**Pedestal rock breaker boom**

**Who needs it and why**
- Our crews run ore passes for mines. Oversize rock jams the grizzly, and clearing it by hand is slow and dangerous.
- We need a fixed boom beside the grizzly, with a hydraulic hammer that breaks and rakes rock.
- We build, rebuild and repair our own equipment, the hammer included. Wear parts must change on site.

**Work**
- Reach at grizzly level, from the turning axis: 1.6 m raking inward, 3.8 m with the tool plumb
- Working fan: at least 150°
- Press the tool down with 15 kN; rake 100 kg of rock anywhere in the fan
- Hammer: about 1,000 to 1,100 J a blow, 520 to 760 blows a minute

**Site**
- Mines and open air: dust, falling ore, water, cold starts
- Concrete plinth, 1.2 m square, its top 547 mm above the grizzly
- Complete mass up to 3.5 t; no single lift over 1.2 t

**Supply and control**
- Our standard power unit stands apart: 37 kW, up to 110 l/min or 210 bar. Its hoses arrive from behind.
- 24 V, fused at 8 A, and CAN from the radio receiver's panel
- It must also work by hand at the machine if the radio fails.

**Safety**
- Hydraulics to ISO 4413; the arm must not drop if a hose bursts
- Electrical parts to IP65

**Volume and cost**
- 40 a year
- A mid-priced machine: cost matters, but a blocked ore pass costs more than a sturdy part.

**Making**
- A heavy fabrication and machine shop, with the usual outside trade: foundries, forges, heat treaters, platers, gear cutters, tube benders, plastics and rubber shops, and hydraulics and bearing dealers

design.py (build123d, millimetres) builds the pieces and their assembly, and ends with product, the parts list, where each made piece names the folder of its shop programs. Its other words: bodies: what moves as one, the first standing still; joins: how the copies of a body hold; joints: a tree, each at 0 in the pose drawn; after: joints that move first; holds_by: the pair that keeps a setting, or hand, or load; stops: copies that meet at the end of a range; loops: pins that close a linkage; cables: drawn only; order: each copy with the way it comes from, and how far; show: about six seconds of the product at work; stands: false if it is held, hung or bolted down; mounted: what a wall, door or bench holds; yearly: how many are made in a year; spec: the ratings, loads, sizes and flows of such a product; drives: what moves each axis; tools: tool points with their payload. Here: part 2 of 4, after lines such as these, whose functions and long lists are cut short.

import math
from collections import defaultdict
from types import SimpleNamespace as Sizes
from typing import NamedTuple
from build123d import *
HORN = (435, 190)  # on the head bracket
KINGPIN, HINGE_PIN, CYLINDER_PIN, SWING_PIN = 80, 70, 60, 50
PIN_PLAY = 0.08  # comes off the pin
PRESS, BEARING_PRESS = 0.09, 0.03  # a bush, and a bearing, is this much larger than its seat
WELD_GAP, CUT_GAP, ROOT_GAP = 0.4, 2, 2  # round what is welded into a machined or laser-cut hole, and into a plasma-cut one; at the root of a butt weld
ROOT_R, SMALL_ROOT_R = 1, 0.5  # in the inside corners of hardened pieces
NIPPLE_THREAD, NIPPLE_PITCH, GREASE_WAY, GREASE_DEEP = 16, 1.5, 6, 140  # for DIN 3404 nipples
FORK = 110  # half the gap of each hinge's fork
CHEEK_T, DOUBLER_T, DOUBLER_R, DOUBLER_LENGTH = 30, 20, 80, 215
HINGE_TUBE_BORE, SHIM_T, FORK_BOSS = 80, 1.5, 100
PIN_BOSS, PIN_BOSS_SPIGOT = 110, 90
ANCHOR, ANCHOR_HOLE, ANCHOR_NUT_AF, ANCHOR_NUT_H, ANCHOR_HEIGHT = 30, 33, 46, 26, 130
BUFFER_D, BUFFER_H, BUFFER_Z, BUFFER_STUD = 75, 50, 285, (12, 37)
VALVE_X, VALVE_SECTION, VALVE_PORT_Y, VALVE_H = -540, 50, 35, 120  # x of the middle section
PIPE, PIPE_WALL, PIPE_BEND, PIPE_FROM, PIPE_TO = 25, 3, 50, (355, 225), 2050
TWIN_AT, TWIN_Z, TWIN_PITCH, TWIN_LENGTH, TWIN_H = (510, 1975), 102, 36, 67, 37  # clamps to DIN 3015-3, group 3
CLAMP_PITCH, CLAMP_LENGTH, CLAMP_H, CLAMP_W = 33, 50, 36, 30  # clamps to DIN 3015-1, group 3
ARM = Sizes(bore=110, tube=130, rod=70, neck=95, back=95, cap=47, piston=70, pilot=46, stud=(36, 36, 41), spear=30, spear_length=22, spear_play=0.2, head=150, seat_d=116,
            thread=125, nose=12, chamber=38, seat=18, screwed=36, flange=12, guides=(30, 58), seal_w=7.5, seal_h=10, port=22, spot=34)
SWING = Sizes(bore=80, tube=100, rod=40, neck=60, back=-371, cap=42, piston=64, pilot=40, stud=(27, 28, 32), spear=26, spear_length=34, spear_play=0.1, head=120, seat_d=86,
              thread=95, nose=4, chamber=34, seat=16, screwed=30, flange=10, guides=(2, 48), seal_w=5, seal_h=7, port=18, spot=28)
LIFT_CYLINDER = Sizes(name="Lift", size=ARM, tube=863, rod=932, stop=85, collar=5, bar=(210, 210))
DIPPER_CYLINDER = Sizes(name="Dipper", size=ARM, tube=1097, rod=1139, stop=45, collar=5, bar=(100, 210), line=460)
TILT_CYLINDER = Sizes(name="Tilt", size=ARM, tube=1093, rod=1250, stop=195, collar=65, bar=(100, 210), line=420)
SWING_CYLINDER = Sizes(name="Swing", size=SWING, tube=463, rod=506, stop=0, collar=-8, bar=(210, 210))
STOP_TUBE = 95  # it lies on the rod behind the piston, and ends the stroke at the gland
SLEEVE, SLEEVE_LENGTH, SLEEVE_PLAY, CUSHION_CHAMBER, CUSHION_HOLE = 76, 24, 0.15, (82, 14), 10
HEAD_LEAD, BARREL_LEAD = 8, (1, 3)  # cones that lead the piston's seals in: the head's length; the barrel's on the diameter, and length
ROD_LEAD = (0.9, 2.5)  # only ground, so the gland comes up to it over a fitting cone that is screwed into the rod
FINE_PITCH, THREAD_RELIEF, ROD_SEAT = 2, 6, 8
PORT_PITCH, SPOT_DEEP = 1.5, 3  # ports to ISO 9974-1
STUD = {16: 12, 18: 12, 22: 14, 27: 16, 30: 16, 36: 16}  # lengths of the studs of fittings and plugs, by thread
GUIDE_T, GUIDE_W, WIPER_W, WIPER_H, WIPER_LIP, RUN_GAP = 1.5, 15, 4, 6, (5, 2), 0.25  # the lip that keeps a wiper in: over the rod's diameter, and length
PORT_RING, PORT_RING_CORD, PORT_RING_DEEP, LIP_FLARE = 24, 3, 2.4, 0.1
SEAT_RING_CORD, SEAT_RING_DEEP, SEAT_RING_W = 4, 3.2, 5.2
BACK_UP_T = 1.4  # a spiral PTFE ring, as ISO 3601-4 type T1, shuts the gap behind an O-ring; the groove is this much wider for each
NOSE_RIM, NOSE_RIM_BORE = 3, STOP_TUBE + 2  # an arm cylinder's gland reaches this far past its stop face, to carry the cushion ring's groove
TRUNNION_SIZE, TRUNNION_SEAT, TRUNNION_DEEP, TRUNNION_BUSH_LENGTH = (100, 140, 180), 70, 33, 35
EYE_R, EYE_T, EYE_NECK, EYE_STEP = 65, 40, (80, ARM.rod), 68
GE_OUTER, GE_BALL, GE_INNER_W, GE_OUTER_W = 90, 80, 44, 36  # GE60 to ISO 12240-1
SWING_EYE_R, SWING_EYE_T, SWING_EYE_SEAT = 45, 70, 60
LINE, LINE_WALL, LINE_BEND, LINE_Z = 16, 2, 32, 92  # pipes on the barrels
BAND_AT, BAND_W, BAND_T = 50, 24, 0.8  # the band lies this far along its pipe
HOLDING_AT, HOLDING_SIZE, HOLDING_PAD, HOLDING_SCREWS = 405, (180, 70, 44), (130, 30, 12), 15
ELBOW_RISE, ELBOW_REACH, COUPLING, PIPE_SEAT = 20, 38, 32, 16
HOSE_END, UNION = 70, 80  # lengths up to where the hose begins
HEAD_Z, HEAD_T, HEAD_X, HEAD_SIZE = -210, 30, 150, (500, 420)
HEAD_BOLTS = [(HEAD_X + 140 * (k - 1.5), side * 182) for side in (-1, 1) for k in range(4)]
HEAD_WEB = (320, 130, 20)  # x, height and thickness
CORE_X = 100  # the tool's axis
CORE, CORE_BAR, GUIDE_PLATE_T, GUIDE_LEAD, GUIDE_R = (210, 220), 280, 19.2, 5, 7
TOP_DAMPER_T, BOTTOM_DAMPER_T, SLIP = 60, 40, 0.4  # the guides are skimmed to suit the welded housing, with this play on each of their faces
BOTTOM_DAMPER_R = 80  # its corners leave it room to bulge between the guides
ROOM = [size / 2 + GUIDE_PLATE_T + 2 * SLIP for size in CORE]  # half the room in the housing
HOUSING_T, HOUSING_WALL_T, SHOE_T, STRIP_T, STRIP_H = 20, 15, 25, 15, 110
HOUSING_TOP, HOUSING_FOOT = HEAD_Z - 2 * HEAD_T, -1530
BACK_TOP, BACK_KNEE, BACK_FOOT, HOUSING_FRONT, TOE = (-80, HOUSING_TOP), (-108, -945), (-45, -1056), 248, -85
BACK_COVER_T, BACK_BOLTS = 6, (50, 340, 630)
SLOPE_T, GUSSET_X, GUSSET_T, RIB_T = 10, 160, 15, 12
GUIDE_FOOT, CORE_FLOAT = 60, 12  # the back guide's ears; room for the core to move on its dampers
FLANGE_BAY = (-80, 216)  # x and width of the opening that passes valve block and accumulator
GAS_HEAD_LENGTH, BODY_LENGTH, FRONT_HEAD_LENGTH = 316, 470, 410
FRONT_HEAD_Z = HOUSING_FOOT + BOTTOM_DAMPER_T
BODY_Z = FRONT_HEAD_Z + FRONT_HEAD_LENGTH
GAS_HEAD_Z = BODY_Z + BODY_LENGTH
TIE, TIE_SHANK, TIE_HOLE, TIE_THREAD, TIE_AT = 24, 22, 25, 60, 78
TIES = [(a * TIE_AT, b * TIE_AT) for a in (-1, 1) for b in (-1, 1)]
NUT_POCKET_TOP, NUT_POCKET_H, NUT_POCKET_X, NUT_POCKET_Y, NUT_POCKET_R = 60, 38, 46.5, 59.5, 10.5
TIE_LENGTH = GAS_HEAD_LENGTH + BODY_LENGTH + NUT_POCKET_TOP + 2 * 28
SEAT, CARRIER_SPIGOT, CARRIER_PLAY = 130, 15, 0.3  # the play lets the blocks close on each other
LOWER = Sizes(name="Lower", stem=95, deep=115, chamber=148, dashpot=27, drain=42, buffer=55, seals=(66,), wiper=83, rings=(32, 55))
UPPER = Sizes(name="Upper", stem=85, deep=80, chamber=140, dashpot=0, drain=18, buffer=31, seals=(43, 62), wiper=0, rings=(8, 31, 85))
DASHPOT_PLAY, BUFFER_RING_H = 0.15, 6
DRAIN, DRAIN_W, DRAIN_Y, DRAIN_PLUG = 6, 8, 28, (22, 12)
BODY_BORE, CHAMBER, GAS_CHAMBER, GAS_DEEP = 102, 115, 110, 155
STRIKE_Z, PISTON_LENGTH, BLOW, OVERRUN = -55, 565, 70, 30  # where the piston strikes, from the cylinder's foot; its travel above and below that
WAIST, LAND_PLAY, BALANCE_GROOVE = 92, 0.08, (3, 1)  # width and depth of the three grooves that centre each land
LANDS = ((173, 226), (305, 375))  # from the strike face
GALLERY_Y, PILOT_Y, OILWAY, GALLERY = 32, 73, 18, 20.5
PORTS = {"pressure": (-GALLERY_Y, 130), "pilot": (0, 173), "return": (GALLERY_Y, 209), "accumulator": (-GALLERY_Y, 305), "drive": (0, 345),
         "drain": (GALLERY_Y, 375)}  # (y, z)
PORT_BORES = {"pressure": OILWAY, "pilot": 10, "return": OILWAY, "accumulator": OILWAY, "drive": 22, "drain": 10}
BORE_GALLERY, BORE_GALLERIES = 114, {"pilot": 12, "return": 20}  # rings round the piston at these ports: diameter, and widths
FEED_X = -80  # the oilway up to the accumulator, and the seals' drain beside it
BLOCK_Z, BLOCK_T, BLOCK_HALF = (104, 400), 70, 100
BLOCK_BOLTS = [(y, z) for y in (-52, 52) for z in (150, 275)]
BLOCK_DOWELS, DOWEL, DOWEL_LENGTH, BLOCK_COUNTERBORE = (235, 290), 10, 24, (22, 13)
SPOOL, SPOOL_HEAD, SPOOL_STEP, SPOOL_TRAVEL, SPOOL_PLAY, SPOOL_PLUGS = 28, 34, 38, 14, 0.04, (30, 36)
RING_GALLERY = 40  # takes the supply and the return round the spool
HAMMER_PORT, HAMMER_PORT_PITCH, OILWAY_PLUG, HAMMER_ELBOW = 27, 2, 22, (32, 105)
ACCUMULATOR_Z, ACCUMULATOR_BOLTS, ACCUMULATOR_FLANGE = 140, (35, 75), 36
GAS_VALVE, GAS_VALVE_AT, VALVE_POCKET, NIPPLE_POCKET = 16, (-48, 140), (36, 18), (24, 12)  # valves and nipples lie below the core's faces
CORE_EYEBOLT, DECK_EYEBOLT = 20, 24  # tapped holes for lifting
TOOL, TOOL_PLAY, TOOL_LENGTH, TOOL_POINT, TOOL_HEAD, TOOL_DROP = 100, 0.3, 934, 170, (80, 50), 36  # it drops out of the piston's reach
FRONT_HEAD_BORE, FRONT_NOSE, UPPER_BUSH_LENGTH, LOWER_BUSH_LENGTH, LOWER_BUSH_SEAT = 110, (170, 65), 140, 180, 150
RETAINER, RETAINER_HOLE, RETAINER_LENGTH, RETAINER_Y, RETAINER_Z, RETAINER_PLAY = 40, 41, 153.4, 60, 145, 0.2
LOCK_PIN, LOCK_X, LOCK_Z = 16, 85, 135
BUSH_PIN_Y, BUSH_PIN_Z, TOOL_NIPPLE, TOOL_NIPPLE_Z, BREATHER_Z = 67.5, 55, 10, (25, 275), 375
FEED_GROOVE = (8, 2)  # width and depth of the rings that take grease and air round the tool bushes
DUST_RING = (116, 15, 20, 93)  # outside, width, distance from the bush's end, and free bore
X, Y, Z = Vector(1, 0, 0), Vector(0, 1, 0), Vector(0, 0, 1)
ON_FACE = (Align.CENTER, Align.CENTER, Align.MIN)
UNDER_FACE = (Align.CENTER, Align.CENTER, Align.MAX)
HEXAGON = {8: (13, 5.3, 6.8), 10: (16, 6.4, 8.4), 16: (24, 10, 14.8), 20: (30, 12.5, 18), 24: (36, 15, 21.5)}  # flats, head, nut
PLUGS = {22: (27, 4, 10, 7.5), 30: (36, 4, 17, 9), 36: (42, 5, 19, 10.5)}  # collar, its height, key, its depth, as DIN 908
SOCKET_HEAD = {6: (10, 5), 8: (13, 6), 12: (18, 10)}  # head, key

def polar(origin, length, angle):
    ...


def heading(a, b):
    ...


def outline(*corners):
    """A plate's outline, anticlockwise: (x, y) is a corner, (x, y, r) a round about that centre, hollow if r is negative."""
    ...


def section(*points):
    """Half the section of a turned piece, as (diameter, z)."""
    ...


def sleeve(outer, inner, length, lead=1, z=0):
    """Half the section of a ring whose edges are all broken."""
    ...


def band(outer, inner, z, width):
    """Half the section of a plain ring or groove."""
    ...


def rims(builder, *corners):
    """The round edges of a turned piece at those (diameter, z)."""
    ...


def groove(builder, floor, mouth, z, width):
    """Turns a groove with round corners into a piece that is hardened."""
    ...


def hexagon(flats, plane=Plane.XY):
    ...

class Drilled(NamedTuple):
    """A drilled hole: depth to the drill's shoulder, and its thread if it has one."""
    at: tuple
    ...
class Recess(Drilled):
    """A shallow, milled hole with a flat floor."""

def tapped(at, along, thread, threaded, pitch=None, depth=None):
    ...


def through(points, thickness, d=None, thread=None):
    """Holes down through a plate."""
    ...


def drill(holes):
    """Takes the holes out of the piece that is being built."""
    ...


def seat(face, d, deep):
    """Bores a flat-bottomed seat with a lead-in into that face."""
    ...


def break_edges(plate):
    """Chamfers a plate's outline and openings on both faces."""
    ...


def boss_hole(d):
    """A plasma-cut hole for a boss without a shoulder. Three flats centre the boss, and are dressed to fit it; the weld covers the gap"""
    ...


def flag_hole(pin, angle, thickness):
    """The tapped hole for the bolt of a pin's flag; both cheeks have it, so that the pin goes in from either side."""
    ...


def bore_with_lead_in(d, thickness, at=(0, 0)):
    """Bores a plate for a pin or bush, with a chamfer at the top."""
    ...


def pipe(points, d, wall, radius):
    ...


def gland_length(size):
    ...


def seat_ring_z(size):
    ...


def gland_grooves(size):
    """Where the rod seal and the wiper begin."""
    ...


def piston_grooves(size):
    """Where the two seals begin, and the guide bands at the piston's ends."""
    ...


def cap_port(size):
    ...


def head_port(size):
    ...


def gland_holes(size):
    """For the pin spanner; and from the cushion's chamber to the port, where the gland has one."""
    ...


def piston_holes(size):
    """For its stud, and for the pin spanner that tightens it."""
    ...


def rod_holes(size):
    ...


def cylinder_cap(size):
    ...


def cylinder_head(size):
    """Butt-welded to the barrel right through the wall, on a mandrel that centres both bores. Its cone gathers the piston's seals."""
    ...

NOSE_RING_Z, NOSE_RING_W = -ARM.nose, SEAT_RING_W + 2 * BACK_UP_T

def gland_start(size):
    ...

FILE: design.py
def cylinder_gland(size):
    body, seat_end, length = size.seat_d - 0.1, size.chamber + size.seat, gland_length(size)
    flange_z, bore, start = length - size.flange, size.rod + 2 * RUN_GAP, gland_start(size)
    nose, mouth = (size.bore - 0.1, SLEEVE) if size is ARM else (size.bore - 16, bore)
    seal, wiper = gland_grooves(size)
    with BuildPart() as gland:
        revolve(section((mouth + 2, start), (nose - 2, start), (nose, start + 1), (nose, size.chamber), (body - 2, size.chamber), (body, size.chamber + 2), (body, seat_end + 3),
                        (size.thread - 4, seat_end + 3), (size.thread, seat_end + 5), (size.thread, flange_z), (size.head - 6, flange_z), (size.head - 6, length - 2),
                        (size.head - 10, length), (bore, length), (bore, start + 1)))
        revolve(band(size.thread + 1, size.thread - 3, flange_z - THREAD_RELIEF, THREAD_RELIEF), mode=Mode.SUBTRACT)
        revolve(band(size.seat_d, size.seat_d - 2 * SEAT_RING_DEEP, seat_ring_z(size), SEAT_RING_W + BACK_UP_T), mode=Mode.SUBTRACT)
        for z in size.guides:
            revolve(band(size.rod + 2 * GUIDE_T, size.rod, z, GUIDE_W + 0.2), mode=Mode.SUBTRACT)
        revolve(band(size.rod + 2 * size.seal_w, size.rod, seal, size.seal_h + 1), mode=Mode.SUBTRACT)
        revolve(wiper_housing(size.rod, wiper, length), mode=Mode.SUBTRACT)
        if size is ARM:
            seat(Plane.YX.offset(-start), NOSE_RIM_BORE, NOSE_RIM)
            seat(Plane.YX.offset(size.nose), SLEEVE, SLEEVE_LENGTH)
            revolve(band(CUSHION_CHAMBER[0], size.rod, SLEEVE_LENGTH - size.nose, CUSHION_CHAMBER[1]), mode=Mode.SUBTRACT)
            revolve(band(size.bore, size.bore - 10, 2, size.chamber - 2), mode=Mode.SUBTRACT)  # gallery under the port
            revolve(band(size.bore, size.bore - 2 * SEAT_RING_DEEP, NOSE_RING_Z, NOSE_RING_W), mode=Mode.SUBTRACT)
        drill(gland_holes(size))
    return gland.part


def wiper_housing(rod, z, end):
    """Half the section of a snap-in wiper's groove, open to the end so that its lip stands out."""
    groove, lip, top = rod + 2 * WIPER_W, rod + WIPER_LIP[0], z + WIPER_H + 0.2
    return section((rod, z), (groove, z), (groove, top), (lip, top), (lip, end), (rod, end))


def cylinder_piston(size):
    """Screwed on the rod's stud until its seat bears; the hole is blind, and needs no seal."""
    skirt, spear, tip = size.bore - 2 * RUN_GAP, size.spear - size.spear_play, -size.spear_length
    seals, guides = piston_grooves(size)
    with BuildPart() as piston:
        revolve(section((0, tip), (spear - 2, tip), (spear, tip + 4), (spear, 0), (skirt - 2, 0), (skirt, 1), (skirt, size.piston - 1),
                        (skirt - 2, size.piston), (0, size.piston)))
        seat(Plane.XY.offset(size.piston), size.pilot, ROD_SEAT)
        for deep, places, width in ((size.seal_w, seals, size.seal_h + 1), (GUIDE_T, guides, GUIDE_W + 0.2)):
            for z in places:
                revolve(band(size.bore, size.bore - 2 * deep, z, width), mode=Mode.SUBTRACT)
        drill(piston_holes(size))
    return piston.part


def cylinder_tube(cylinder):
    """Sold honed to H8; the root of the head's weld is ground into a lead-in for the seals."""
    size, end = cylinder.size, cylinder.tube
    with BuildPart() as tube:
        revolve(section((size.bore, 0), (size.tube, 0), (size.tube, end), (size.bore + BARREL_LEAD[0], end), (size.bore, end - BARREL_LEAD[1])))
    return tube.part


def cylinder_rod(cylinder):
    shank = cylinder.size.rod - PIN_PLAY
    with BuildPart() as rod:
        revolve(section((0, 0), (shank - ROD_LEAD[0], 0), (shank, ROD_LEAD[1]), (shank, cylinder.rod), (0, cylinder.rod)))
        drill(rod_holes(cylinder.size))
    return rod.part


def stop_tube(cylinder):
    """Its shoulder, at z = 0, bears on the piston; its spigot stays clear of the seat's floor, and the rod lies in its bore."""
    size, sleeve_d, end = cylinder.size, SLEEVE - SLEEVE_PLAY, cylinder.stop + SLEEVE_LENGTH
    bore, spigot, tip = size.stud[0] + 1, size.pilot - PIN_PLAY, 0.5 - ROD_SEAT
    with BuildPart() as tube:
        revolve(section((bore, tip), (spigot - 2, tip), (spigot, tip + 1), (spigot, 0), (STOP_TUBE - 2, 0), (STOP_TUBE, 1), (STOP_TUBE, cylinder.stop - 1),
                        (STOP_TUBE - 2, cylinder.stop), (sleeve_d, cylinder.stop), (sleeve_d, end - 4), (sleeve_d - 2, end), (bore, end)))
        seat(Plane.XY.offset(end), size.rod, end - cylinder.collar)
    return tube.part


def make_lift_stop_tube():
    return stop_tube(LIFT_CYLINDER)


def make_dipper_stop_tube():
    return stop_tube(DIPPER_CYLINDER)


def make_tilt_stop_tube():
    return stop_tube(TILT_CYLINDER)


def make_trunnion():  # welded round a swing cylinder's barrel, which lies along x
    with BuildPart() as collar:
        Box(*TRUNNION_SIZE)
        with Locations(Plane.YZ):
            Hole((SWING.tube + WELD_GAP) / 2)
        for face in (Plane.XY, Plane.YX):
            seat(face.offset(TRUNNION_SIZE[2] / 2), TRUNNION_SEAT, TRUNNION_DEEP)
    return collar.part


def make_arm_cylinder_cap():
    return cylinder_cap(ARM)


def make_arm_cylinder_head():
    return cylinder_head(ARM)


def make_arm_cylinder_gland():
    return cylinder_gland(ARM)


def make_arm_cylinder_piston():
    return cylinder_piston(ARM)


def make_swing_cylinder_cap():
    return cylinder_cap(SWING)


def make_swing_cylinder_head():
    return cylinder_head(SWING)


def make_swing_cylinder_gland():
    return cylinder_gland(SWING)


def make_swing_cylinder_piston():
    return cylinder_piston(SWING)


def make_lift_cylinder_barrel():
    return cylinder_tube(LIFT_CYLINDER)


def make_dipper_cylinder_barrel():
    return cylinder_tube(DIPPER_CYLINDER)


def make_tilt_cylinder_barrel():
    return cylinder_tube(TILT_CYLINDER)


def make_swing_cylinder_barrel():
    return cylinder_tube(SWING_CYLINDER)


def make_lift_cylinder_rod():
    return cylinder_rod(LIFT_CYLINDER)


def make_dipper_cylinder_rod():
    return cylinder_rod(DIPPER_CYLINDER)


def make_tilt_cylinder_rod():
    return cylinder_rod(TILT_CYLINDER)


def make_swing_cylinder_rod():
    return cylinder_rod(SWING_CYLINDER)


def make_arm_cylinder_eye():
    width, thickness = EYE_NECK
    with BuildPart() as eye:
        extrude(outline((0, 0, EYE_R), (ARM.neck, -width / 2), (ARM.neck, width / 2)), thickness)
        with Locations((EYE_STEP, 0, 0), (EYE_STEP, 0, thickness)):
            Box(3 * EYE_R, 3 * EYE_R, thickness - EYE_T, align=(Align.MAX, Align.CENTER, Align.CENTER), mode=Mode.SUBTRACT)
        bore_with_lead_in(GE_OUTER - BEARING_PRESS, (thickness + EYE_T) / 2)
    return eye.part


def make_swing_cylinder_eye():
    with BuildPart() as eye:
        extrude(outline((0, 0, SWING_EYE_R), (SWING.neck, -30), (SWING.neck, 30)), SWING_EYE_T)
        bore_with_lead_in(SWING_EYE_SEAT, SWING_EYE_T)
    return eye.part


def tube_end(cylinder):
    return cylinder.size.back + cylinder.size.cap + cylinder.tube


def line_length(cylinder):
    """The pipe from the head's elbow back along the barrel."""
    start = HOLDING_FRONT + COUPLING - PIPE_SEAT if cylinder is LIFT_CYLINDER else cylinder.line
    return tube_end(cylinder) + head_port(ARM)[0].at[2] - ELBOW_REACH + PIPE_SEAT - start


def barrel_line(cylinder):
    with BuildPart() as tube:
        revolve(band(LINE, LINE - 2 * LINE_WALL, 0, line_length(cylinder)))
    return tube.part


def make_lift_rod_line():
    return barrel_line(LIFT_CYLINDER)


def make_dipper_rod_line():
    return barrel_line(DIPPER_CYLINDER)


def make_tilt_rod_line():
    return barrel_line(TILT_CYLINDER)


HOLDING_FRONT = HOLDING_AT + HOLDING_SIZE[0] / 2
CAP_PORT_X = ARM.back + cap_port(ARM)[0].at[2]
CAP_LINE_Z, CAP_LINE_X, CAP_LINE_Y = SPOT_DEEP - ARM.tube / 2 - ELBOW_RISE, HOLDING_FRONT - 30, -110
CAP_LINE = [(CAP_PORT_X, PIPE_SEAT - ELBOW_REACH, CAP_LINE_Z), (CAP_PORT_X, CAP_LINE_Y, CAP_LINE_Z), (CAP_LINE_X, CAP_LINE_Y, CAP_LINE_Z),
            (CAP_LINE_X, CAP_LINE_Y, LINE_Z), (CAP_LINE_X, PIPE_SEAT - COUPLING - HOLDING_SIZE[1] / 2, LINE_Z)]


def make_lift_cap_line():
    return pipe(CAP_LINE, LINE, LINE_WALL, LINE_BEND)


VALVE_PAD_HOLES = through([(side * HOLDING_SCREWS, 0) for side in (-1, 1)], HOLDING_PAD[2], thread=8)


def make_valve_pad():
    with BuildPart() as pad:
        Box(*HOLDING_PAD, align=ON_FACE)
        drill(VALVE_PAD_HOLES)
    return pad.part


# ================================================================ head bracket and housing
HEAD_PLATE_HOLES = through(HEAD_BOLTS, HEAD_T, 22)
HEAD_EAR_HOLES = flag_hole(HORN, 225, CHEEK_T)
BACK_ANGLE, SLOPE_ANGLE = heading(BACK_TOP, BACK_KNEE), heading(BACK_KNEE, BACK_FOOT)
HOUSING_HALF = ROOM[1] + HOUSING_T
HOUSING_SIDE_HOLES = [tapped((*polar(BACK_TOP, along, BACK_ANGLE), HOUSING_T / 2), (*polar((0, 0), 1, BACK_ANGLE + 90), 0), 10, 22) for along in BACK_BOLTS]
GAS_VALVE_PLACE = (CORE_X + GAS_VALVE_AT[0], GAS_HEAD_Z + GAS_VALVE_AT[1])
LOCK_PLACES = [(CORE_X + side * LOCK_X, FRONT_HEAD_Z + LOCK_Z) for side in (-1, 1)]
RETAINER_PLACES = [(side * RETAINER_Y, FRONT_HEAD_Z + RETAINER_Z) for side in (-1, 1)]
HOSE_Z = BODY_Z + BLOCK_Z[1] + HAMMER_ELBOW[0]
GUIDE_TOP = HEAD_Z - HEAD_T - TOP_DAMPER_T + 2  # the top damper holds the guides down
BUSH_PIN_PLACE = (BUSH_PIN_Y, FRONT_HEAD_Z + BUSH_PIN_Z)
FRONT_PLACES = [(0, FRONT_HEAD_Z + z) for z in (*TOOL_NIPPLE_Z, BREATHER_Z)]


def make_head_plate():
    with BuildPart() as plate:
        with BuildSketch(), Locations((HEAD_X, 0)):
            RectangleRounded(*HEAD_SIZE, 15)
        extrude(amount=HEAD_T)
        break_edges(plate)
        drill(HEAD_PLATE_HOLES)
    return plate.part


def make_head_ear():
    with BuildPart() as ear:
        with BuildSketch():
            add(outline((-65, HEAD_Z), (390, HEAD_Z), (390, -75, -35), (*HORN, 70), (140, 60, -35), (0, 0, 92)))
            add(boss_hole(FORK_BOSS), mode=Mode.SUBTRACT)
            with Locations(HORN):
                Circle((PIN_BOSS_SPIGOT + CUT_GAP) / 2, mode=Mode.SUBTRACT)
        extrude(amount=CHEEK_T)
        break_edges(ear)
        drill(HEAD_EAR_HOLES)
    return ear.part


def make_head_web():
    with BuildPart() as web:
        Box(2 * FORK, *HEAD_WEB[1:], align=(Align.CENTER, Align.MIN, Align.MIN))
    return web.part


def make_housing_flange():
    with BuildPart() as flange:
        with BuildSketch():
            with Locations((HEAD_X, 0)):
                RectangleRounded(*HEAD_SIZE, 15)
            with Locations((CORE_X, 0)):
                Rectangle(2 * ROOM[0] + 2, 2 * ROOM[1] + 2, mode=Mode.SUBTRACT)
                with GridLocations(2 * ROOM[0] - 14, 2 * ROOM[1] - 14, 2, 2):
                    Circle(15, mode=Mode.SUBTRACT)  # corner reliefs
            with Locations((FLANGE_BAY[0], 0)):
                RectangleRounded(CORE[0], FLANGE_BAY[1], 10, align=(Align.MIN, Align.CENTER), mode=Mode.SUBTRACT)
        extrude(amount=HEAD_T)
        break_edges(flange)
        drill(HEAD_PLATE_HOLES)
    return flange.part


def make_housing_side():
    with BuildPart() as side:
        with BuildSketch():
            add(outline(BACK_TOP, BACK_KNEE, BACK_FOOT, (BACK_FOOT[0], HOUSING_FOOT), (HOUSING_FRONT, HOUSING_FOOT), (HOUSING_FRONT + 100, -535, -100),
                        (380, HOUSING_TOP - 15), (380, HOUSING_TOP)))
            with Locations(GAS_VALVE_PLACE):
                Circle(24, mode=Mode.SUBTRACT)
            with Locations(*LOCK_PLACES):
                Circle(18, mode=Mode.SUBTRACT)
            with Locations((-5, -680)):
                SlotOverall(135, 44, rotation=90, mode=Mode.SUBTRACT)  # a spanner reaches the hose elbows here
        extrude(amount=HOUSING_T)
        break_edges(side)
        drill(HOUSING_SIDE_HOLES)
    return side.part


def retainer_wall(width, top, thickness, front=False, foot=0):
    """A wall or guide plate with the slots that the retainer bars go in by; foot is its width across its ears, if it has any."""
    with BuildPart() as wall:
        with BuildSketch():
            with Locations((0, (HOUSING_FOOT + top) / 2)):
                Rectangle(width, top - HOUSING_FOOT)
            with Locations(*RETAINER_PLACES):
                SlotOverall(2 * RETAINER + 10, RETAINER + 8, rotation=90, mode=Mode.SUBTRACT)
            with Locations(BUSH_PIN_PLACE, *FRONT_PLACES * front):
                Circle(18, mode=Mode.SUBTRACT)  # for a drift on the lower bush's pin; in front also for the grease gun and the breather
            if foot:
                with Locations((0, HOUSING_FOOT + GUIDE_FOOT / 2)):
                    Rectangle(foot, GUIDE_FOOT)
                with GridLocations(width, 0, 2, 1), Locations((0, HOUSING_FOOT + GUIDE_FOOT + GUIDE_R)):
                    Circle(GUIDE_R, mode=Mode.SUBTRACT)  # relieves the corner for the side guide
        extrude(amount=thickness)
    return wall.part


def housing_wall(top, front=False):
    with BuildPart() as wall:
        add(retainer_wall(2 * ROOM[1], top, HOUSING_WALL_T, front))
        break_edges(wall)
    return wall.part


def make_housing_front():
    return housing_wall(HOUSING_TOP, front=True)


def make_housing_back():
    return housing_wall(BACK_FOOT[1] - 4)


def make_housing_slope():
    """Lies on the sides' edges, clear of the valve block as the core floats."""
    with BuildPart() as plate:
        Box(math.dist(BACK_KNEE, BACK_FOOT) - 10, 2 * HOUSING_HALF - HOUSING_T, SLOPE_T, align=ON_FACE)
        Hole(18)  # drain
    return plate.part


def make_back_cover():
    length = math.dist(BACK_TOP, BACK_KNEE)
    with BuildPart() as cover:
        with BuildSketch():
            with Locations((length / 2, 0)):
                RectangleRounded(length - 30, 2 * HOUSING_HALF + 4, 12)
            with Locations((HOUSING_TOP - HOSE_Z, 0)):
                RectangleRounded(90, 150, 35, mode=Mode.SUBTRACT)  # the hoses pass here
            with Locations(*[(along, side * (HOUSING_HALF - HOUSING_T / 2)) for along in BACK_BOLTS for side in (-1, 1)]):
                Circle(5.5, mode=Mode.SUBTRACT)
        extrude(amount=BACK_COVER_T)
        break_edges(cover)
    return cover.part


def make_shoe():
    with BuildPart() as shoe:
        with BuildSketch():
            with Locations(((TOE + HOUSING_FRONT) / 2 + 4, 0)):
                RectangleRounded(HOUSING_FRONT - TOE + 20, 2 * (HOUSING_HALF + STRIP_T + 6), 15)
            with Locations((CORE_X, 0)):
                Circle(FRONT_NOSE[0] / 2 + 5, mode=Mode.SUBTRACT)
        extrude(amount=SHOE_T)
        break_edges(shoe)
    return shoe.part


def make_wear_strip():
    top = HOUSING_FOOT + STRIP_H
    with BuildPart() as strip:
        extrude(outline((TOE, HOUSING_FOOT), (HOUSING_FRONT, HOUSING_FOOT), (HOUSING_FRONT, top), (BACK_FOOT[0], top), (TOE, HOUSING_FOOT + 25)), STRIP_T)
        break_edges(strip)
    return strip.part


def make_housing_rib():
    with BuildPart() as rib:
        extrude(outline((-5, HOUSING_TOP), (-72, -830, 12), (28, HOUSING_TOP)), RIB_T)
        break_edges(rib)
    return rib.part


def make_gusset():
    with BuildPart() as gusset:
        extrude(outline((0, -145), (12, -145), (52, -12), (52, 0), (0, 0)), GUSSET_T)
    return gusset.part


def led_in(plate):
    """A guide with both top edges chamfered, so that the core finds its way down."""
    with BuildPart() as guide:
        add(plate)
        chamfer(guide.edges().group_by(Axis.Y)[-1].filter_by(Axis.X), GUIDE_LEAD)
    return guide.part


def make_side_guide():
    with BuildPart() as guide:
        with BuildSketch():
            with Locations((CORE_X, (HOUSING_FOOT + GUIDE_TOP) / 2)):
                Rectangle(2 * (ROOM[0] - SLIP), GUIDE_TOP - HOUSING_FOOT)
            with Locations(GAS_VALVE_PLACE):
                Circle(24, mode=Mode.SUBTRACT)
            with Locations(*LOCK_PLACES):
                Circle(18, mode=Mode.SUBTRACT)
            with Locations((CORE_X, BODY_Z + BODY_LENGTH / 2)):
                RectangleRounded(150, BODY_LENGTH, 40, mode=Mode.SUBTRACT)
            with Locations((CORE_X - ROOM[0], HOUSING_FOOT)):
                RectangleRounded(2 * (GUIDE_PLATE_T + SLIP + GUIDE_R), 2 * (GUIDE_FOOT + SLIP), GUIDE_R, mode=Mode.SUBTRACT)  # lies over the back guide's ear
        extrude(amount=GUIDE_PLATE_T)
    return led_in(guide.part)


def make_front_guide():
    return led_in(retainer_wall(CORE[1], GUIDE_TOP, GUIDE_PLATE_T, front=True))


def make_back_guide():
    return led_in(retainer_wall(CORE[1], BODY_Z + BLOCK_Z[0] - 2 * CORE_FLOAT, GUIDE_PLATE_T, foot=2 * (ROOM[1] - SLIP)))


def make_top_damper():  # polyurethane, 80 Shore A
    with BuildPart() as pad:
        with BuildSketch():
            RectangleRounded(*(2 * (half - ROOT_GAP) for half in ROOM), 10)
            with Locations(*TIES):
                Circle(TIE, mode=Mode.SUBTRACT)  # clear of the tie rods' nuts
        extrude(amount=TOP_DAMPER_T)
    return pad.part


def make_bottom_damper():  # polyurethane, 80 Shore A
    with BuildPart() as pad:
        with BuildSketch():
            RectangleRounded(*CORE, BOTTOM_DAMPER_R)
            Circle(FRONT_NOSE[0] / 2 + 1, mode=Mode.SUBTRACT)
        extrude(amount=BOTTOM_DAMPER_T)
    return pad.part


# ================================================================ hammer core
CORE_BACK = -CORE[0] / 2
UPPER_SEAT_DEEP = CARRIER_SPIGOT + UPPER_BUSH_LENGTH
LOWER_BUSH_Z, UPPER_BUSH_Z = LOWER_BUSH_SEAT - FRONT_NOSE[1] - LOWER_BUSH_LENGTH, FRONT_HEAD_LENGTH - UPPER_SEAT_DEEP  # in the front head
DRAIN_Z = (LOWER.deep - LOWER.drain - DRAIN_W / 2, BODY_LENGTH - UPPER.deep + UPPER.drain + DRAIN_W / 2)
ACCUMULATOR_SCREWS = [(-GALLERY_Y / 2 + a * ACCUMULATOR_BOLTS[0], ACCUMULATOR_Z + b * ACCUMULATOR_BOLTS[1]) for a in (-1, 1) for b in (-1, 1)]


def from_both_ends(at, along, d, length):
    """A long hole is drilled halfway from each end."""
    far = Vector(at) + Vector(along) * length
    return [Drilled(at, along, d, length / 2 + 1), Drilled(tuple(far), tuple(-Vector(along)), d, length / 2 + 1)]


def tie_holes(length):
    return [hole for x, y in TIES for hole in from_both_ends((x, y, 0), (0, 0, 1), TIE_HOLE, length)]


def ring_recess(at, along):
    """For the O-ring round an oilway."""
    return Recess(at, along, PORT_RING + 2 * PORT_RING_CORD, PORT_RING_DEEP)


def sunk(at, along, pocket, thread, pitch, threaded, depth):
    """A pocket, and the tapped hole in its floor."""
    return Recess(at, along, *pocket), tapped(tuple(Vector(at) + Vector(along) * pocket[1]), along, thread, threaded, pitch, depth - pocket[1])


GAS_HEAD_RECESS = ring_recess((FEED_X, -GALLERY_Y, 0), (0, 0, 1))
ACCUMULATOR_RECESS = ring_recess((CORE_BACK, -GALLERY_Y, ACCUMULATOR_Z), (1, 0, 0))

GAS_POCKET, GAS_PORT = sunk((GAS_VALVE_AT[0], -CORE[1] / 2, GAS_VALVE_AT[1]), (0, 1, 0), VALVE_POCKET, GAS_VALVE, PORT_PITCH, STUD[GAS_VALVE] + 4, CORE[1] / 2 - 15)
GAS_HEAD_HOLES = [*tie_holes(GAS_HEAD_LENGTH),
                  Drilled((FEED_X, -GALLERY_Y, 0), (0, 0, 1), OILWAY, ACCUMULATOR_Z + 4),
                  Drilled((CORE_BACK, -GALLERY_Y, ACCUMULATOR_Z), (1, 0, 0), OILWAY, FEED_X - CORE_BACK),
                  *[tapped((CORE_BACK, y, z), (1, 0, 0), 12, 22) for y, z in ACCUMULATOR_SCREWS],
                  tapped((0, 0, GAS_HEAD_LENGTH), (0, 0, -1), CORE_EYEBOLT, 35), GAS_PORT]
# The lower carrier drains by an oilway up to the return port, and the upper one by a slanted hole to the valve block.
DRAIN_PLUGS = [((FEED_X, DRAIN_Y, 0), (0, 0, 1), PORTS["return"][1] - 5), ((CORE_BACK, DRAIN_Y, DRAIN_Z[0]), (1, 0, 0), FEED_X - CORE_BACK)]
UPPER_DRAIN = Vector(-math.sqrt((SEAT / 2) ** 2 - GALLERY_Y ** 2), GALLERY_Y, DRAIN_Z[1]) - Vector(CORE_BACK, *PORTS["drain"])
BODY_HOLES = [*tie_holes(BODY_LENGTH),
              Drilled((FEED_X, -GALLERY_Y, BODY_LENGTH), (0, 0, -1), OILWAY, BODY_LENGTH - PORTS["accumulator"][1] + OILWAY / 2 + 3),
              *[Drilled((CORE_BACK, y, z), (1, 0, 0), PORT_BORES[name], {"accumulator": FEED_X - CORE_BACK, "drain": 4}.get(name, 80)) for name, (y, z) in PORTS.items()],
              *[tapped(at, along, DRAIN_PLUG[0], DRAIN_PLUG[1] + 4, PORT_PITCH, deep) for at, along, deep in DRAIN_PLUGS],
              Drilled((CORE_BACK, DRAIN_Y, DRAIN_Z[0]), (1, 0, 0), DRAIN, CORE[0] / 2 - 50),
              Drilled((CORE_BACK, *PORTS["drain"]), tuple(UPPER_DRAIN.normalized()), DRAIN + 1, UPPER_DRAIN.length + 6),
              *[tapped((CORE_BACK, y, z), (1, 0, 0), 12, 27) for y, z in BLOCK_BOLTS]]
BODY_DOWELS = [Drilled((CORE_BACK, 0, z), (1, 0, 0), DOWEL, DOWEL_LENGTH / 2 + 2) for z in BLOCK_DOWELS]
TO_SEAT = (CORE[0] - SEAT) / 2 + 2
FRONT_POCKETS, FRONT_PORTS = zip(*[sunk((-CORE_BACK, 0, z), (-1, 0, 0), NIPPLE_POCKET, TOOL_NIPPLE, 1, 10, TO_SEAT) for z in TOOL_NIPPLE_Z],
                                 sunk((-CORE_BACK, 0, BREATHER_Z), (-1, 0, 0), VALVE_POCKET, GAS_VALVE, PORT_PITCH, STUD[GAS_VALVE] + 4, TO_SEAT))
FRONT_HEAD_HOLES = [*[Drilled((x, y, FRONT_HEAD_LENGTH), (0, 0, -1), TIE_HOLE, NUT_POCKET_TOP + 5) for x, y in TIES],
                    *[Drilled((CORE_BACK, side * RETAINER_Y, RETAINER_Z), (1, 0, 0), RETAINER_HOLE, CORE[0] + 1) for side in (-1, 1)],
                    *[hole for side in (-1, 1) for hole in from_both_ends((side * LOCK_X, -CORE[1] / 2, LOCK_Z), (0, 1, 0), LOCK_PIN, CORE[1])],
                    *from_both_ends((CORE_BACK, BUSH_PIN_Y, BUSH_PIN_Z), (1, 0, 0), LOCK_PIN, CORE[0]), *FRONT_PORTS]
BLOCK_LENGTH, BLOCK_MID, SPOOL_Z = BLOCK_Z[1] - BLOCK_Z[0], -BLOCK_T / 2, PORTS["drive"][1]
BLOCK_PLUGS = [((BLOCK_MID, -GALLERY_Y, BLOCK_Z[0]), (0, 0, 1), BLOCK_LENGTH / 2), ((BLOCK_MID, PILOT_Y, BLOCK_Z[1]), (0, 0, -1), 150),
               ((BLOCK_MID, PILOT_Y, BLOCK_Z[0]), (0, 0, 1), BLOCK_LENGTH / 2), ((BLOCK_MID, BLOCK_HALF, PORTS["pilot"][1]), (0, -1, 0), BLOCK_HALF + 3)]
BLOCK_HOLES = [*[tapped(at, along, OILWAY_PLUG, STUD[OILWAY_PLUG] + 3, PORT_PITCH, deep) for at, along, deep in BLOCK_PLUGS],
               *[Drilled((BLOCK_MID, side * GALLERY_Y, BLOCK_Z[1]), (0, 0, -1), GALLERY, BLOCK_Z[1] - PORTS["return"][1] + 4) for side in (-1, 1)],
               *[tapped((BLOCK_MID, side * GALLERY_Y, BLOCK_Z[1]), (0, 0, -1), HAMMER_PORT, STUD[HAMMER_PORT] + 4, HAMMER_PORT_PITCH) for side in (-1, 1)],
               *[tapped((BLOCK_MID, side * BLOCK_HALF, SPOOL_Z), (0, -side, 0), d, STUD[d] + 3, PORT_PITCH) for side, d in zip((-1, 1), SPOOL_PLUGS)]]
BLOCK_FACE_HOLES = [*[ring_recess((0, y, z), (-1, 0, 0)) for y, z in PORTS.values()],
                    *[Drilled((0, y, z), (-1, 0, 0), PORT_BORES[name], BLOCK_T / 2) for name, (y, z) in PORTS.items()],
                    *[Drilled((0, y, z), (-1, 0, 0), 13, BLOCK_T + 0.5) for y, z in BLOCK_BOLTS],
                    *[Drilled((0, 0, z), (-1, 0, 0), DOWEL + 0.1, DOWEL_LENGTH / 2) for z in BLOCK_DOWELS]]
BLOCK_COUNTERBORES = [Recess((-BLOCK_T, y, z), (1, 0, 0), *BLOCK_COUNTERBORE) for y, z in BLOCK_BOLTS]
SPOOL_BORES = [Drilled((BLOCK_MID, side * BLOCK_HALF, SPOOL_Z), (0, -side, 0), d, BLOCK_HALF - side * SPOOL_STEP) for side, d in ((-1, SPOOL), (1, SPOOL_HEAD))]


def core_section():
    """A round forging with four flats."""
    with BuildSketch() as sketch:
        Circle(CORE_BAR / 2)
        Rectangle(*CORE, mode=Mode.INTERSECT)
    return sketch.sketch


def make_gas_head():
    with BuildPart() as head:
        extrude(core_section(), GAS_HEAD_LENGTH)
        seat(Plane.YX, SEAT, CARRIER_SPIGOT)
        seat(Plane.YX, GAS_CHAMBER, GAS_DEEP)
        drill([GAS_HEAD_RECESS, ACCUMULATOR_RECESS, GAS_POCKET, *GAS_HEAD_HOLES])
    return head.part


def make_hammer_cylinder():
    with BuildPart() as body:
        extrude(core_section(), BODY_LENGTH)
        Hole(BODY_BORE / 2)
        for face, end in ((Plane.YX, LOWER), (Plane.XY.offset(BODY_LENGTH), UPPER)):
            seat(face, SEAT, end.deep)
            seat(face, CHAMBER, end.chamber)
        fillet(rims(body, (SEAT, LOWER.deep), (CHAMBER, LOWER.chamber), (SEAT, BODY_LENGTH - UPPER.deep), (CHAMBER, BODY_LENGTH - UPPER.chamber)), SMALL_ROOT_R)
        for name, width in BORE_GALLERIES.items():
            groove(body, BORE_GALLERY, BODY_BORE - 1, PORTS[name][1] - width / 2, width)
        drill(BODY_HOLES + BODY_DOWELS)
    return body.part


def make_front_head():
    """Its nose carries the lower bush down through the damper and the shoe."""
    with BuildPart() as head:
        extrude(core_section(), FRONT_HEAD_LENGTH)
        Cylinder(FRONT_NOSE[0] / 2, FRONT_NOSE[1], align=UNDER_FACE)
        chamfer(rims(head, (FRONT_NOSE[0], -FRONT_NOSE[1])), 4)
        Hole(FRONT_HEAD_BORE / 2)
        seat(Plane.XY.offset(FRONT_HEAD_LENGTH), SEAT, UPPER_SEAT_DEEP)
        seat(Plane.YX.offset(FRONT_NOSE[1]), SEAT, LOWER_BUSH_SEAT)
        for side in (-1, 1):  # pockets for the tie rods' nuts
            with BuildSketch(Plane.XZ.offset(side * NUT_POCKET_Y)), Locations((0, FRONT_HEAD_LENGTH - NUT_POCKET_TOP - NUT_POCKET_H / 2)):
                with GridLocations(2 * NUT_POCKET_X + CORE[0] / 2, 0, 2, 1):
                    RectangleRounded(CORE[0] / 2, NUT_POCKET_H, NUT_POCKET_R)
            extrude(amount=side * CORE[1] / 2, mode=Mode.SUBTRACT)
        drill([*FRONT_POCKETS, *FRONT_HEAD_HOLES])
    return head.part


def make_tie_rod():
    with BuildPart() as rod:
        Cylinder(TIE_SHANK / 2, TIE_LENGTH, align=ON_FACE)
        with Locations((0, 0, 0), (0, 0, TIE_LENGTH - TIE_THREAD)):
            Cylinder(TIE / 2, TIE_THREAD, align=ON_FACE)  # rolled threads
    return rod.part


def carrier_holes(end):
    return [Drilled((side * SEAT / 2, 0, end.drain + DRAIN_W / 2), (-side, 0, 0), DRAIN, (SEAT - end.stem) / 2) for side in (-1, 1)]


def seal_carrier(end):
    """Its inner end is at z = 0; its outer end stands out of the cylinder and locates the next block. What leaks along the stem is drained
    to the return ahead of the seals, so these see only its pressure."""
    stem, length = end.stem, end.deep + CARRIER_SPIGOT - CARRIER_PLAY
    with BuildPart() as carrier:
        revolve(sleeve(SEAT - 0.06, stem + 0.1, length))
        for outer, inner in ((stem + 6, stem), (SEAT, SEAT - 6)):
            revolve(band(outer, inner, end.drain, DRAIN_W), mode=Mode.SUBTRACT)
        for z, width in ((end.buffer, BUFFER_RING_H + 0.3), *((z, ARM.seal_h + 1) for z in end.seals)):
            revolve(band(stem + 2 * ARM.seal_w, stem, z, width), mode=Mode.SUBTRACT)
        for z in end.rings:
            revolve(band(SEAT, SEAT - 2 * SEAT_RING_DEEP, z, SEAT_RING_W), mode=Mode.SUBTRACT)
        if end.dashpot:
            seat(Plane.YX, BODY_BORE + DASHPOT_PLAY, end.dashpot)
            chamfer(rims(carrier, (stem + 0.1, end.dashpot)), ROOT_R)
        if end.wiper:
            revolve(wiper_housing(stem, end.wiper, length), mode=Mode.SUBTRACT)
        drill(carrier_holes(end))
    return carrier.part


def make_lower_seal_carrier():
    return seal_carrier(LOWER)


def make_upper_seal_carrier():
    return seal_carrier(UPPER)


def make_hammer_piston():
    """Supply pressure under the lower land lifts it against nitrogen at 12 bar. After 49 mm that land uncovers the pilot gallery, the spool shifts,
    and oil on the larger upper face drives it down; just before the blow the waist vents the pilot gallery. 70 to 110 l/min give
    520 to 760 blows a minute of about 1,000 to 1,100 J, at 115 to 130 bar. If it misses the tool, the lower land runs into the dashpot,
    and the waist opens the supply to the return: the hammer rests until the tool is pressed in again."""
    land, (width, deep) = BODY_BORE - LAND_PLAY, BALANCE_GROOVE
    with BuildPart() as piston:
        revolve(section((0, 0), (LOWER.stem - 5, 0), (LOWER.stem, 6), (LOWER.stem, LANDS[0][0]), (land, LANDS[0][0]), (land, LANDS[1][1]), (UPPER.stem, LANDS[1][1]),
                        (UPPER.stem, PISTON_LENGTH - 6), (UPPER.stem - 5, PISTON_LENGTH), (0, PISTON_LENGTH)))
        fillet(rims(piston, (LOWER.stem, LANDS[0][0]), (UPPER.stem, LANDS[1][1])), ROOT_R)
        groove(piston, WAIST, BODY_BORE, LANDS[0][1], LANDS[1][0] - LANDS[0][1])
        for start, end in LANDS:
            for k in (1, 2, 3):
                groove(piston, BODY_BORE - 2 * deep, BODY_BORE, round(start + (end - start) * (k + 0.5) / 4.5), width)
    return piston.part


def make_valve_block():
    """Lies on the cylinder's back with its face x = 0."""
    with BuildPart() as block:
        with Locations((BLOCK_MID, 0, BLOCK_Z[0])):
            Box(BLOCK_T, 2 * BLOCK_HALF, BLOCK_LENGTH, align=ON_FACE)
        drill(BLOCK_FACE_HOLES + BLOCK_COUNTERBORES + SPOOL_BORES + BLOCK_HOLES)
        with Locations(*[Plane((BLOCK_MID, side * GALLERY_Y, SPOOL_Z), z_dir=Y) for side in (-1, 1)]):
            Cylinder(RING_GALLERY / 2, GALLERY, mode=Mode.SUBTRACT)
    return block.part


SPOOL_END = BLOCK_HALF - STUD[SPOOL_PLUGS[0]]  # the plugs are its stops
SPOOL_LENGTH = 2 * SPOOL_END - SPOOL_TRAVEL
SPOOL_CORE, SPOOL_HEAD_LENGTH, SPOOL_NOSE, SPOOL_FEED, UNDERLAP = 16, 20, 10, 45, 0.5
SPOOL_SPAN = 2 * GALLERY_Y - GALLERY + UNDERLAP  # in mid-travel its waist shuts one gallery as it opens the other
SPOOL_WAIST = ((SPOOL_LENGTH - SPOOL_SPAN) / 2, SPOOL_SPAN)
SPOOL_NECK = SPOOL_LENGTH - SPOOL_HEAD_LENGTH - SPOOL_NOSE
SPOOL_HOLES = [Drilled((0, 0, 0), (0, 0, 1), 8, SPOOL_FEED + 4), Drilled((SPOOL / 2, 0, SPOOL_FEED), (-1, 0, 0), 6, SPOOL + 1)]  # from the supply to its small end


def make_spool():
    """Supply pressure on its small end holds the upper chamber to return, until the pilot port reaches its head."""
    stem, head, neck = SPOOL - SPOOL_PLAY, SPOOL_HEAD - SPOOL_PLAY, SPOOL_NECK
    with BuildPart() as spool:
        revolve(section((0, 0), (stem - 2, 0), (stem, 1), (stem, neck), (head, neck), (head, neck + SPOOL_HEAD_LENGTH), (SPOOL_CORE, neck + SPOOL_HEAD_LENGTH),
                        (SPOOL_CORE, SPOOL_LENGTH - 1), (SPOOL_CORE - 2, SPOOL_LENGTH), (0, SPOOL_LENGTH)))
        revolve(band(SPOOL, SPOOL_CORE, *SPOOL_WAIST), mode=Mode.SUBTRACT)
        fillet(rims(spool, (stem, neck), *((SPOOL_CORE, z) for z in (SPOOL_WAIST[0], sum(SPOOL_WAIST), neck + SPOOL_HEAD_LENGTH))), SMALL_ROOT_R)
        drill(SPOOL_HOLES)
    return spool.part


TOOL_TOP = BODY_Z + STRIKE_Z - TOOL_DROP  # it hangs on the retainer bars
TOOL_SHANK = TOOL - TOOL_PLAY
TOOL_SHOULDER = TOOL_LENGTH - TOOL_HEAD[1]
FLAT_R, FLAT_TO = RETAINER / 2 + RETAINER_PLAY, FRONT_HEAD_Z + RETAINER_Z - RETAINER_PLAY - (TOOL_TOP - TOOL_LENGTH)
FLAT_FROM = FLAT_TO - TOOL_DROP - 1


def retainer_flats():
    with BuildSketch(Plane.YZ) as flats:
        with Locations(*[(side * RETAINER_Y, (FLAT_FROM + FLAT_TO) / 2) for side in (-1, 1)]):
            SlotCenterToCenter(FLAT_TO - FLAT_FROM, 2 * FLAT_R, rotation=90)
    return flats.sketch


def make_tool():
    head = TOOL_HEAD[0]
    with BuildPart() as tool:
        revolve(section((0, 0), (16, 0), (64, TOOL_POINT * 0.4), (TOOL_SHANK, TOOL_POINT), (TOOL_SHANK, TOOL_SHOULDER - (TOOL_SHANK - head) / 2), (head, TOOL_SHOULDER),
                        (head, TOOL_LENGTH - 3), (head - 6, TOOL_LENGTH), (0, TOOL_LENGTH)))
        extrude(retainer_flats(), TOOL, both=True, mode=Mode.SUBTRACT)
    return tool.part


BUSH_BORE, BUSH_SHOULDER, BUSH_LAND = TOOL_HEAD[0] + 2, UPPER_SEAT_DEEP + STRIKE_Z - TOOL_HEAD[1] - 1, 15


LOWER_FEEDS, UPPER_FEEDS = [TOOL_NIPPLE_Z[0] - LOWER_BUSH_Z], [z - UPPER_BUSH_Z for z in (TOOL_NIPPLE_Z[1], BREATHER_Z)]


def feed_holes(heights):
    return [Drilled((side * SEAT / 2, 0, z), (-side, 0, 0), GREASE_WAY, (SEAT - TOOL) / 2 + 1) for z in heights for side in (-1, 1)]


def feed_grooves(builder, heights):
    """A ring outside and one inside, with holes between them, lead grease or air through a tool bush however it is turned."""
    width, deep = FEED_GROOVE
    for z in heights:
        groove(builder, SEAT - 2 * deep, SEAT + 1, z - width / 2, width)
        groove(builder, TOOL + 2 * deep, TOOL - 1, z - width / 2, width)
    drill(feed_holes(heights))


def make_upper_tool_bush():
    """Guides the shank and takes the feed force from the tool's shoulder."""
    top = BUSH_SHOULDER + BUSH_LAND
    with BuildPart() as bush_:
        revolve(sleeve(SEAT + PRESS, TOOL, UPPER_BUSH_LENGTH))
        revolve(section((TOOL, BUSH_SHOULDER - (TOOL - BUSH_BORE) / 2), (TOOL, top), (BUSH_BORE, top), (BUSH_BORE, BUSH_SHOULDER)))
        fillet(rims(bush_, (TOOL, top)), ROOT_R)
        feed_grooves(bush_, UPPER_FEEDS)
    return bush_.part


BUSH_GROOVE = (BUSH_PIN_Z - LOWER_BUSH_Z - (LOCK_PIN + 1) / 2, LOCK_PIN + 1)  # for the pin that keeps it in


def make_lower_tool_bush():
    outside, width, z, _ = DUST_RING
    with BuildPart() as bush_:
        revolve(sleeve(SEAT + PRESS, TOOL, LOWER_BUSH_LENGTH, 2))
        groove(bush_, outside, TOOL - 1, z, width)
        groove(bush_, 2 * BUSH_PIN_Y - LOCK_PIN - 1, SEAT + 1, *BUSH_GROOVE)
        feed_grooves(bush_, LOWER_FEEDS)
    return bush_.part


def make_retainer_bar():
    with BuildPart() as bar:
        Cylinder(RETAINER / 2, RETAINER_LENGTH, align=ON_FACE)
        chamfer(bar.edges().filter_by(GeomType.CIRCLE), 2)
    return bar.part


# ================================================================ bought parts
def hex_bolt(d, length):
    flats, height, _ = HEXAGON[d]
    with BuildPart() as bolt:
        extrude(hexagon(flats), height)
        Cylinder(d / 2, length, align=UNDER_FACE)
    return bolt.part


def cap_screw(d, length):
    head, key = SOCKET_HEAD[d]
    with BuildPart() as screw:
        Cylinder(head / 2, d, align=ON_FACE)
        Cylinder(d / 2, length, align=UNDER_FACE)
        extrude(hexagon(key, Plane.XY.offset(d)), -d / 2, mode=Mode.SUBTRACT)
    return screw.part


def nut(d, flats, height):
    with BuildPart() as steel:
        extrude(hexagon(flats), height)
        Hole(d / 2)
    return steel.part


def make_head_nut():
    flats, _, height = HEXAGON[20]
    with BuildPart() as steel:
        extrude(hexagon(flats), height)
        Cylinder(flats / 2 - 1, height + 4, align=ON_FACE)  # holds the nylon ring
        Hole(10)
    return steel.part


def make_drain_plug():
    with BuildPart() as plug:
        Cylinder(DRAIN_PLUG[0] / 2, DRAIN_PLUG[1], align=UNDER_FACE)
        extrude(hexagon(10), -6.5, mode=Mode.SUBTRACT)
    return plug.part


def stud_length(cylinder):
    return sum(cylinder.size.stud[1:]) + ROD_SEAT + cylinder.collar


def piston_stud(cylinder):
    with BuildPart() as stud:
        Cylinder(cylinder.size.stud[0] / 2, stud_length(cylinder), align=UNDER_FACE)
        chamfer(stud.edges().filter_by(GeomType.CIRCLE), 1.5)
    return stud.part


def make_dowel():
    with BuildPart() as dowel:
        Cylinder(DOWEL / 2, DOWEL_LENGTH, align=ON_FACE)
        chamfer(dowel.edges().filter_by(GeomType.CIRCLE), 1)
    return dowel.part


def screw_plug(d):
    collar, height, key, deep = PLUGS[d]
    with BuildPart() as plug:
        Cylinder(collar / 2, height, align=ON_FACE)
        Cylinder(d / 2, STUD[d], align=UNDER_FACE)
        extrude(hexagon(key, Plane.XY.offset(height)), -deep, mode=Mode.SUBTRACT)
    return plug.part


def o_ring(bore, cord):
    with BuildPart() as ring:
        Torus((bore + cord) / 2, cord / 2)
    return ring.part


def plain_ring(outer, inner, width):
    with BuildPart() as ring:
        revolve(band(outer, inner, 0, width))
    return ring.part


def u_cup(inner, outer, height):
    """Its heel is at z = 0; its lips face the pressure, and are drawn as they stand before fitting."""
    middle, lip, flare = (inner + outer) / 2, (outer - inner) / 4, LIP_FLARE * (outer - inner)
    with BuildPart() as seal:
        revolve(section((inner, 0), (outer, 0), (outer, height / 3), (outer + flare, 0.7 * height), (outer + flare, height), (outer - lip, height), (middle, height / 2),
                        (inner + lip, height), (inner - flare, height), (inner - flare, 0.7 * height), (inner, height / 3)))
    return seal.part


def wiper(rod):
    """Its body snaps into the groove from z = 0, and its lip stands out."""
    outer, neck, top = rod + 2 * WIPER_W + 0.4, rod + WIPER_LIP[0] - 0.4, WIPER_H + WIPER_LIP[1]
    with BuildPart() as seal:
        revolve(section((rod + 1, 0), (outer, 0), (outer, WIPER_H), (neck, WIPER_H), (neck, top), (rod + 1, top + 3), (rod - 1, top + 3), (rod + 1, WIPER_H)))
    return seal.part


def hose_end(thread, flats, hose):
    """Male stud, swivel nut and crimped ferrule."""
    with BuildPart() as end:
        Cylinder(thread / 2, STUD[thread], align=UNDER_FACE)
        Cylinder(hose / 2 + 2.5, HOSE_END, align=ON_FACE)
        for z, height in ((0, 12), (15, 17)):
            extrude(hexagon(flats, Plane.XY.offset(z)), height)
        Hole(hose * 0.3)
    return end.part


def pipe_union(d, flats, hose):
    """A cutting-ring union to ISO 8434-1 with the hose's end on it; the pipe ends at z = 0."""
    with BuildPart() as union:
        Cylinder(hose / 2 + 2.5, UNION, align=ON_FACE)
        for z, height in ((-PIPE_SEAT, 21), (8, 9), (20, 20)):
            extrude(hexagon(flats, Plane.XY.offset(z)), height)
        Cylinder(d / 2, PIPE_SEAT, align=UNDER_FACE, mode=Mode.SUBTRACT)
        Hole(hose * 0.3)
    return union.part


def elbow(thread, flats, rise, reach, outside, bore):
    """Its stud points down, and its outlet along +x."""
    with BuildPart() as fitting:
        Cylinder(thread / 2, STUD[thread], align=UNDER_FACE)
        extrude(hexagon(flats), 6)
        Cylinder(outside / 2, rise + outside / 2 + 1, align=ON_FACE)
        with Locations(Plane.YZ * Pos(0, rise)):
            Cylinder(outside / 2 - 1, reach, align=ON_FACE)
            Cylinder(bore / 2, reach, align=ON_FACE, mode=Mode.SUBTRACT)
        extrude(hexagon(outside, Plane((ELBOW_REACH - 14, 0, rise), x_dir=Z, z_dir=X)), 14)
        with Locations((0, 0, rise + bore / 2 + 1)):
            Hole(bore / 2 + 0.5, rise + bore / 2 + 1 + STUD[thread])
    return fitting.part


def make_port_elbow():
    with BuildPart() as fitting:
        add(elbow(ARM.port, 27, ELBOW_RISE, ELBOW_REACH, 26, 12))
        with Locations(Plane((ELBOW_REACH, 0, ELBOW_RISE), z_dir=X)):
            Hole(LINE / 2, PIPE_SEAT)
            Hole(6, ELBOW_REACH)
    return fitting.part


def make_stud_coupling():
    with BuildPart() as fitting:
        Cylinder(ARM.port / 2, STUD[ARM.port], align=UNDER_FACE)
        extrude(hexagon(27), 9)
        Cylinder(12, COUPLING, align=ON_FACE)
        extrude(hexagon(30, Plane.XY.offset(COUPLING)), -20)  # the cutting ring's nut
        with Locations((0, 0, COUPLING)):
            Hole(LINE / 2, PIPE_SEAT)
        Hole(6)
    return fitting.part


def make_hammer_elbow():
    with BuildPart() as fitting:
        add(elbow(HAMMER_PORT, 36, *HAMMER_ELBOW, 36, 17))
        with Locations(Plane((HAMMER_ELBOW[1], 0, HAMMER_ELBOW[0]), z_dir=X)):
            Hole(8.5, HAMMER_ELBOW[1])
    return fitting.part


def make_anchor_stud():
    with BuildPart() as stud:
        Cylinder(ANCHOR / 2, ANCHOR_HEIGHT, align=ON_FACE)
        chamfer(stud.edges().sort_by(Axis.Z)[-1], 2)
    return stud.part


def make_grease_nipple():
    with BuildPart() as nipple:
        extrude(hexagon(19), 5)
        Cylinder(NIPPLE_THREAD / 2, 7, align=UNDER_FACE)
        revolve(section((0, 5), (10, 5), (10, 8), (16, 8), (16, 10), (12, 11), (0, 11)))
        Hole(1.5)
    return nipple.part


def make_tool_nipple():
    with BuildPart() as nipple:
        extrude(hexagon(11), 3.5)
        Cylinder(TOOL_NIPPLE / 2, 5.5, align=UNDER_FACE)
        revolve(section((0, 3.5), (5, 3.5), (5, 6.5), (6.5, 8), (4, 10.5), (0, 10.5)))
        Hole(1)
    return nipple.part


def make_buffer():
    with BuildPart() as buffer:
        Cylinder(BUFFER_D / 2, BUFFER_H, align=ON_FACE)
        fillet(buffer.edges().sort_by(Axis.Z)[-1], 5)
        Cylinder(BUFFER_STUD[0] / 2, BUFFER_STUD[1], align=UNDER_FACE)
    return buffer.part


def make_bearing_outer_ring():
    with BuildPart() as ring:
        Cylinder(GE_OUTER / 2, GE_OUTER_W)
        Sphere(GE_BALL / 2 + 0.03, mode=Mode.SUBTRACT)
    return ring.part


def make_bearing_inner_ring():
    with BuildPart() as ring:
        Sphere(GE_BALL / 2)
        Cylinder(GE_BALL, GE_INNER_W, mode=Mode.INTERSECT)
        Hole(CYLINDER_PIN / 2)
    return ring.part


def clamp_half(length, height, pipes, screws, screw):
    """One half of a pipe clamp: the pipes lie along x in the plane z = 0."""
    with BuildPart() as half:
        Box(CLAMP_W, length, height / 2, align=ON_FACE)
        with Locations(Plane.YZ), Locations(*[(y, 0) for y in pipes]):
            Hole(PIPE / 2)
        with Locations(*[(0, y) for y in screws]):
            Hole(screw / 2 + 0.3)
    return half.part


def make_twin_clamp_half():
    return clamp_half(TWIN_LENGTH, TWIN_H, (-TWIN_PITCH / 2, TWIN_PITCH / 2), (0,), 8)


def make_clamp_half():
    return clamp_half(CLAMP_LENGTH, CLAMP_H, (0,), (-CLAMP_PITCH / 2, CLAMP_PITCH / 2), 6)


def make_barrel_band():
    with BuildPart() as strap:
        with BuildSketch():
            add(outline((0, 0, ARM.tube / 2 + BAND_T), (LINE_Z, 0, LINE / 2 + BAND_T)))
            add(outline((0, 0, ARM.tube / 2), (LINE_Z, 0, LINE / 2)), mode=Mode.SUBTRACT)
        extrude(amount=BAND_W / 2, both=True)
    return strap.part


def make_pipe_saddle():
    with BuildPart() as saddle:
        with Locations((LINE_Z - 22, 0)):
            Box(40, 70, BAND_W + 8)
        extrude(outline((0, 0, ARM.tube / 2 + 3), (LINE_Z, 0, LINE / 2 + 3)), BAND_W, both=True, mode=Mode.INTERSECT)
        with BuildSketch():  # the band's channel
            Circle(LINE_Z + LINE)
            add(outline((0, 0, ARM.tube / 2), (LINE_Z, 0, LINE / 2)), mode=Mode.SUBTRACT)
        extrude(amount=BAND_W / 2 + 0.2, both=True, mode=Mode.SUBTRACT)
        Hole(ARM.tube / 2)
        with Locations((LINE_Z, 0)):
            Hole(LINE / 2)
    return saddle.part


HOLDING_PORTS = {"rod": ((HOLDING_SIZE[0] / 2, 0, LINE_Z), X), "cap": ((CAP_LINE_X - HOLDING_AT, -HOLDING_SIZE[1] / 2, LINE_Z), -Y),
                 **{side: ((-60, side * HOLDING_SIZE[1] / 2, LINE_Z), Y * side) for side in (-1, 1)}}  # for the two pipes, and the two hoses


def make_holding_valve():
    """Sits on the barrel, which lies along x."""
    length, width, height = HOLDING_SIZE
    with BuildPart() as valve:
        with Locations((0, 0, ARM.tube / 2 + HOLDING_PAD[2])):
            Box(length, width, height, align=ON_FACE)
        with GridLocations(2 * HOLDING_SCREWS, 0, 2, 1):
            Hole(4.5)
        for side in (-1, 1):
            extrude(hexagon(24, Plane((-length / 2, side * 18, LINE_Z), z_dir=-X)), 30)  # cartridges
        with Locations(*[Plane(at, z_dir=out) for at, out in HOLDING_PORTS.values()]):
            Hole(ARM.port / 2, STUD[ARM.port] + 4)
    return valve.part


VALVE_PORTS = {name: (k - 3) * VALVE_SECTION - 15 * (k == 0) for k, name in enumerate(("supply", "hammer", "tilt", "dipper", "lift", "swing"))}
VALVE_THREADS = {name: HAMMER_PORT if name in ("supply", "hammer") else ARM.port for name in VALVE_PORTS}
VALVE_PLUG = (VALVE_PORTS["hammer"] - VALVE_SECTION / 2, 150, 105)
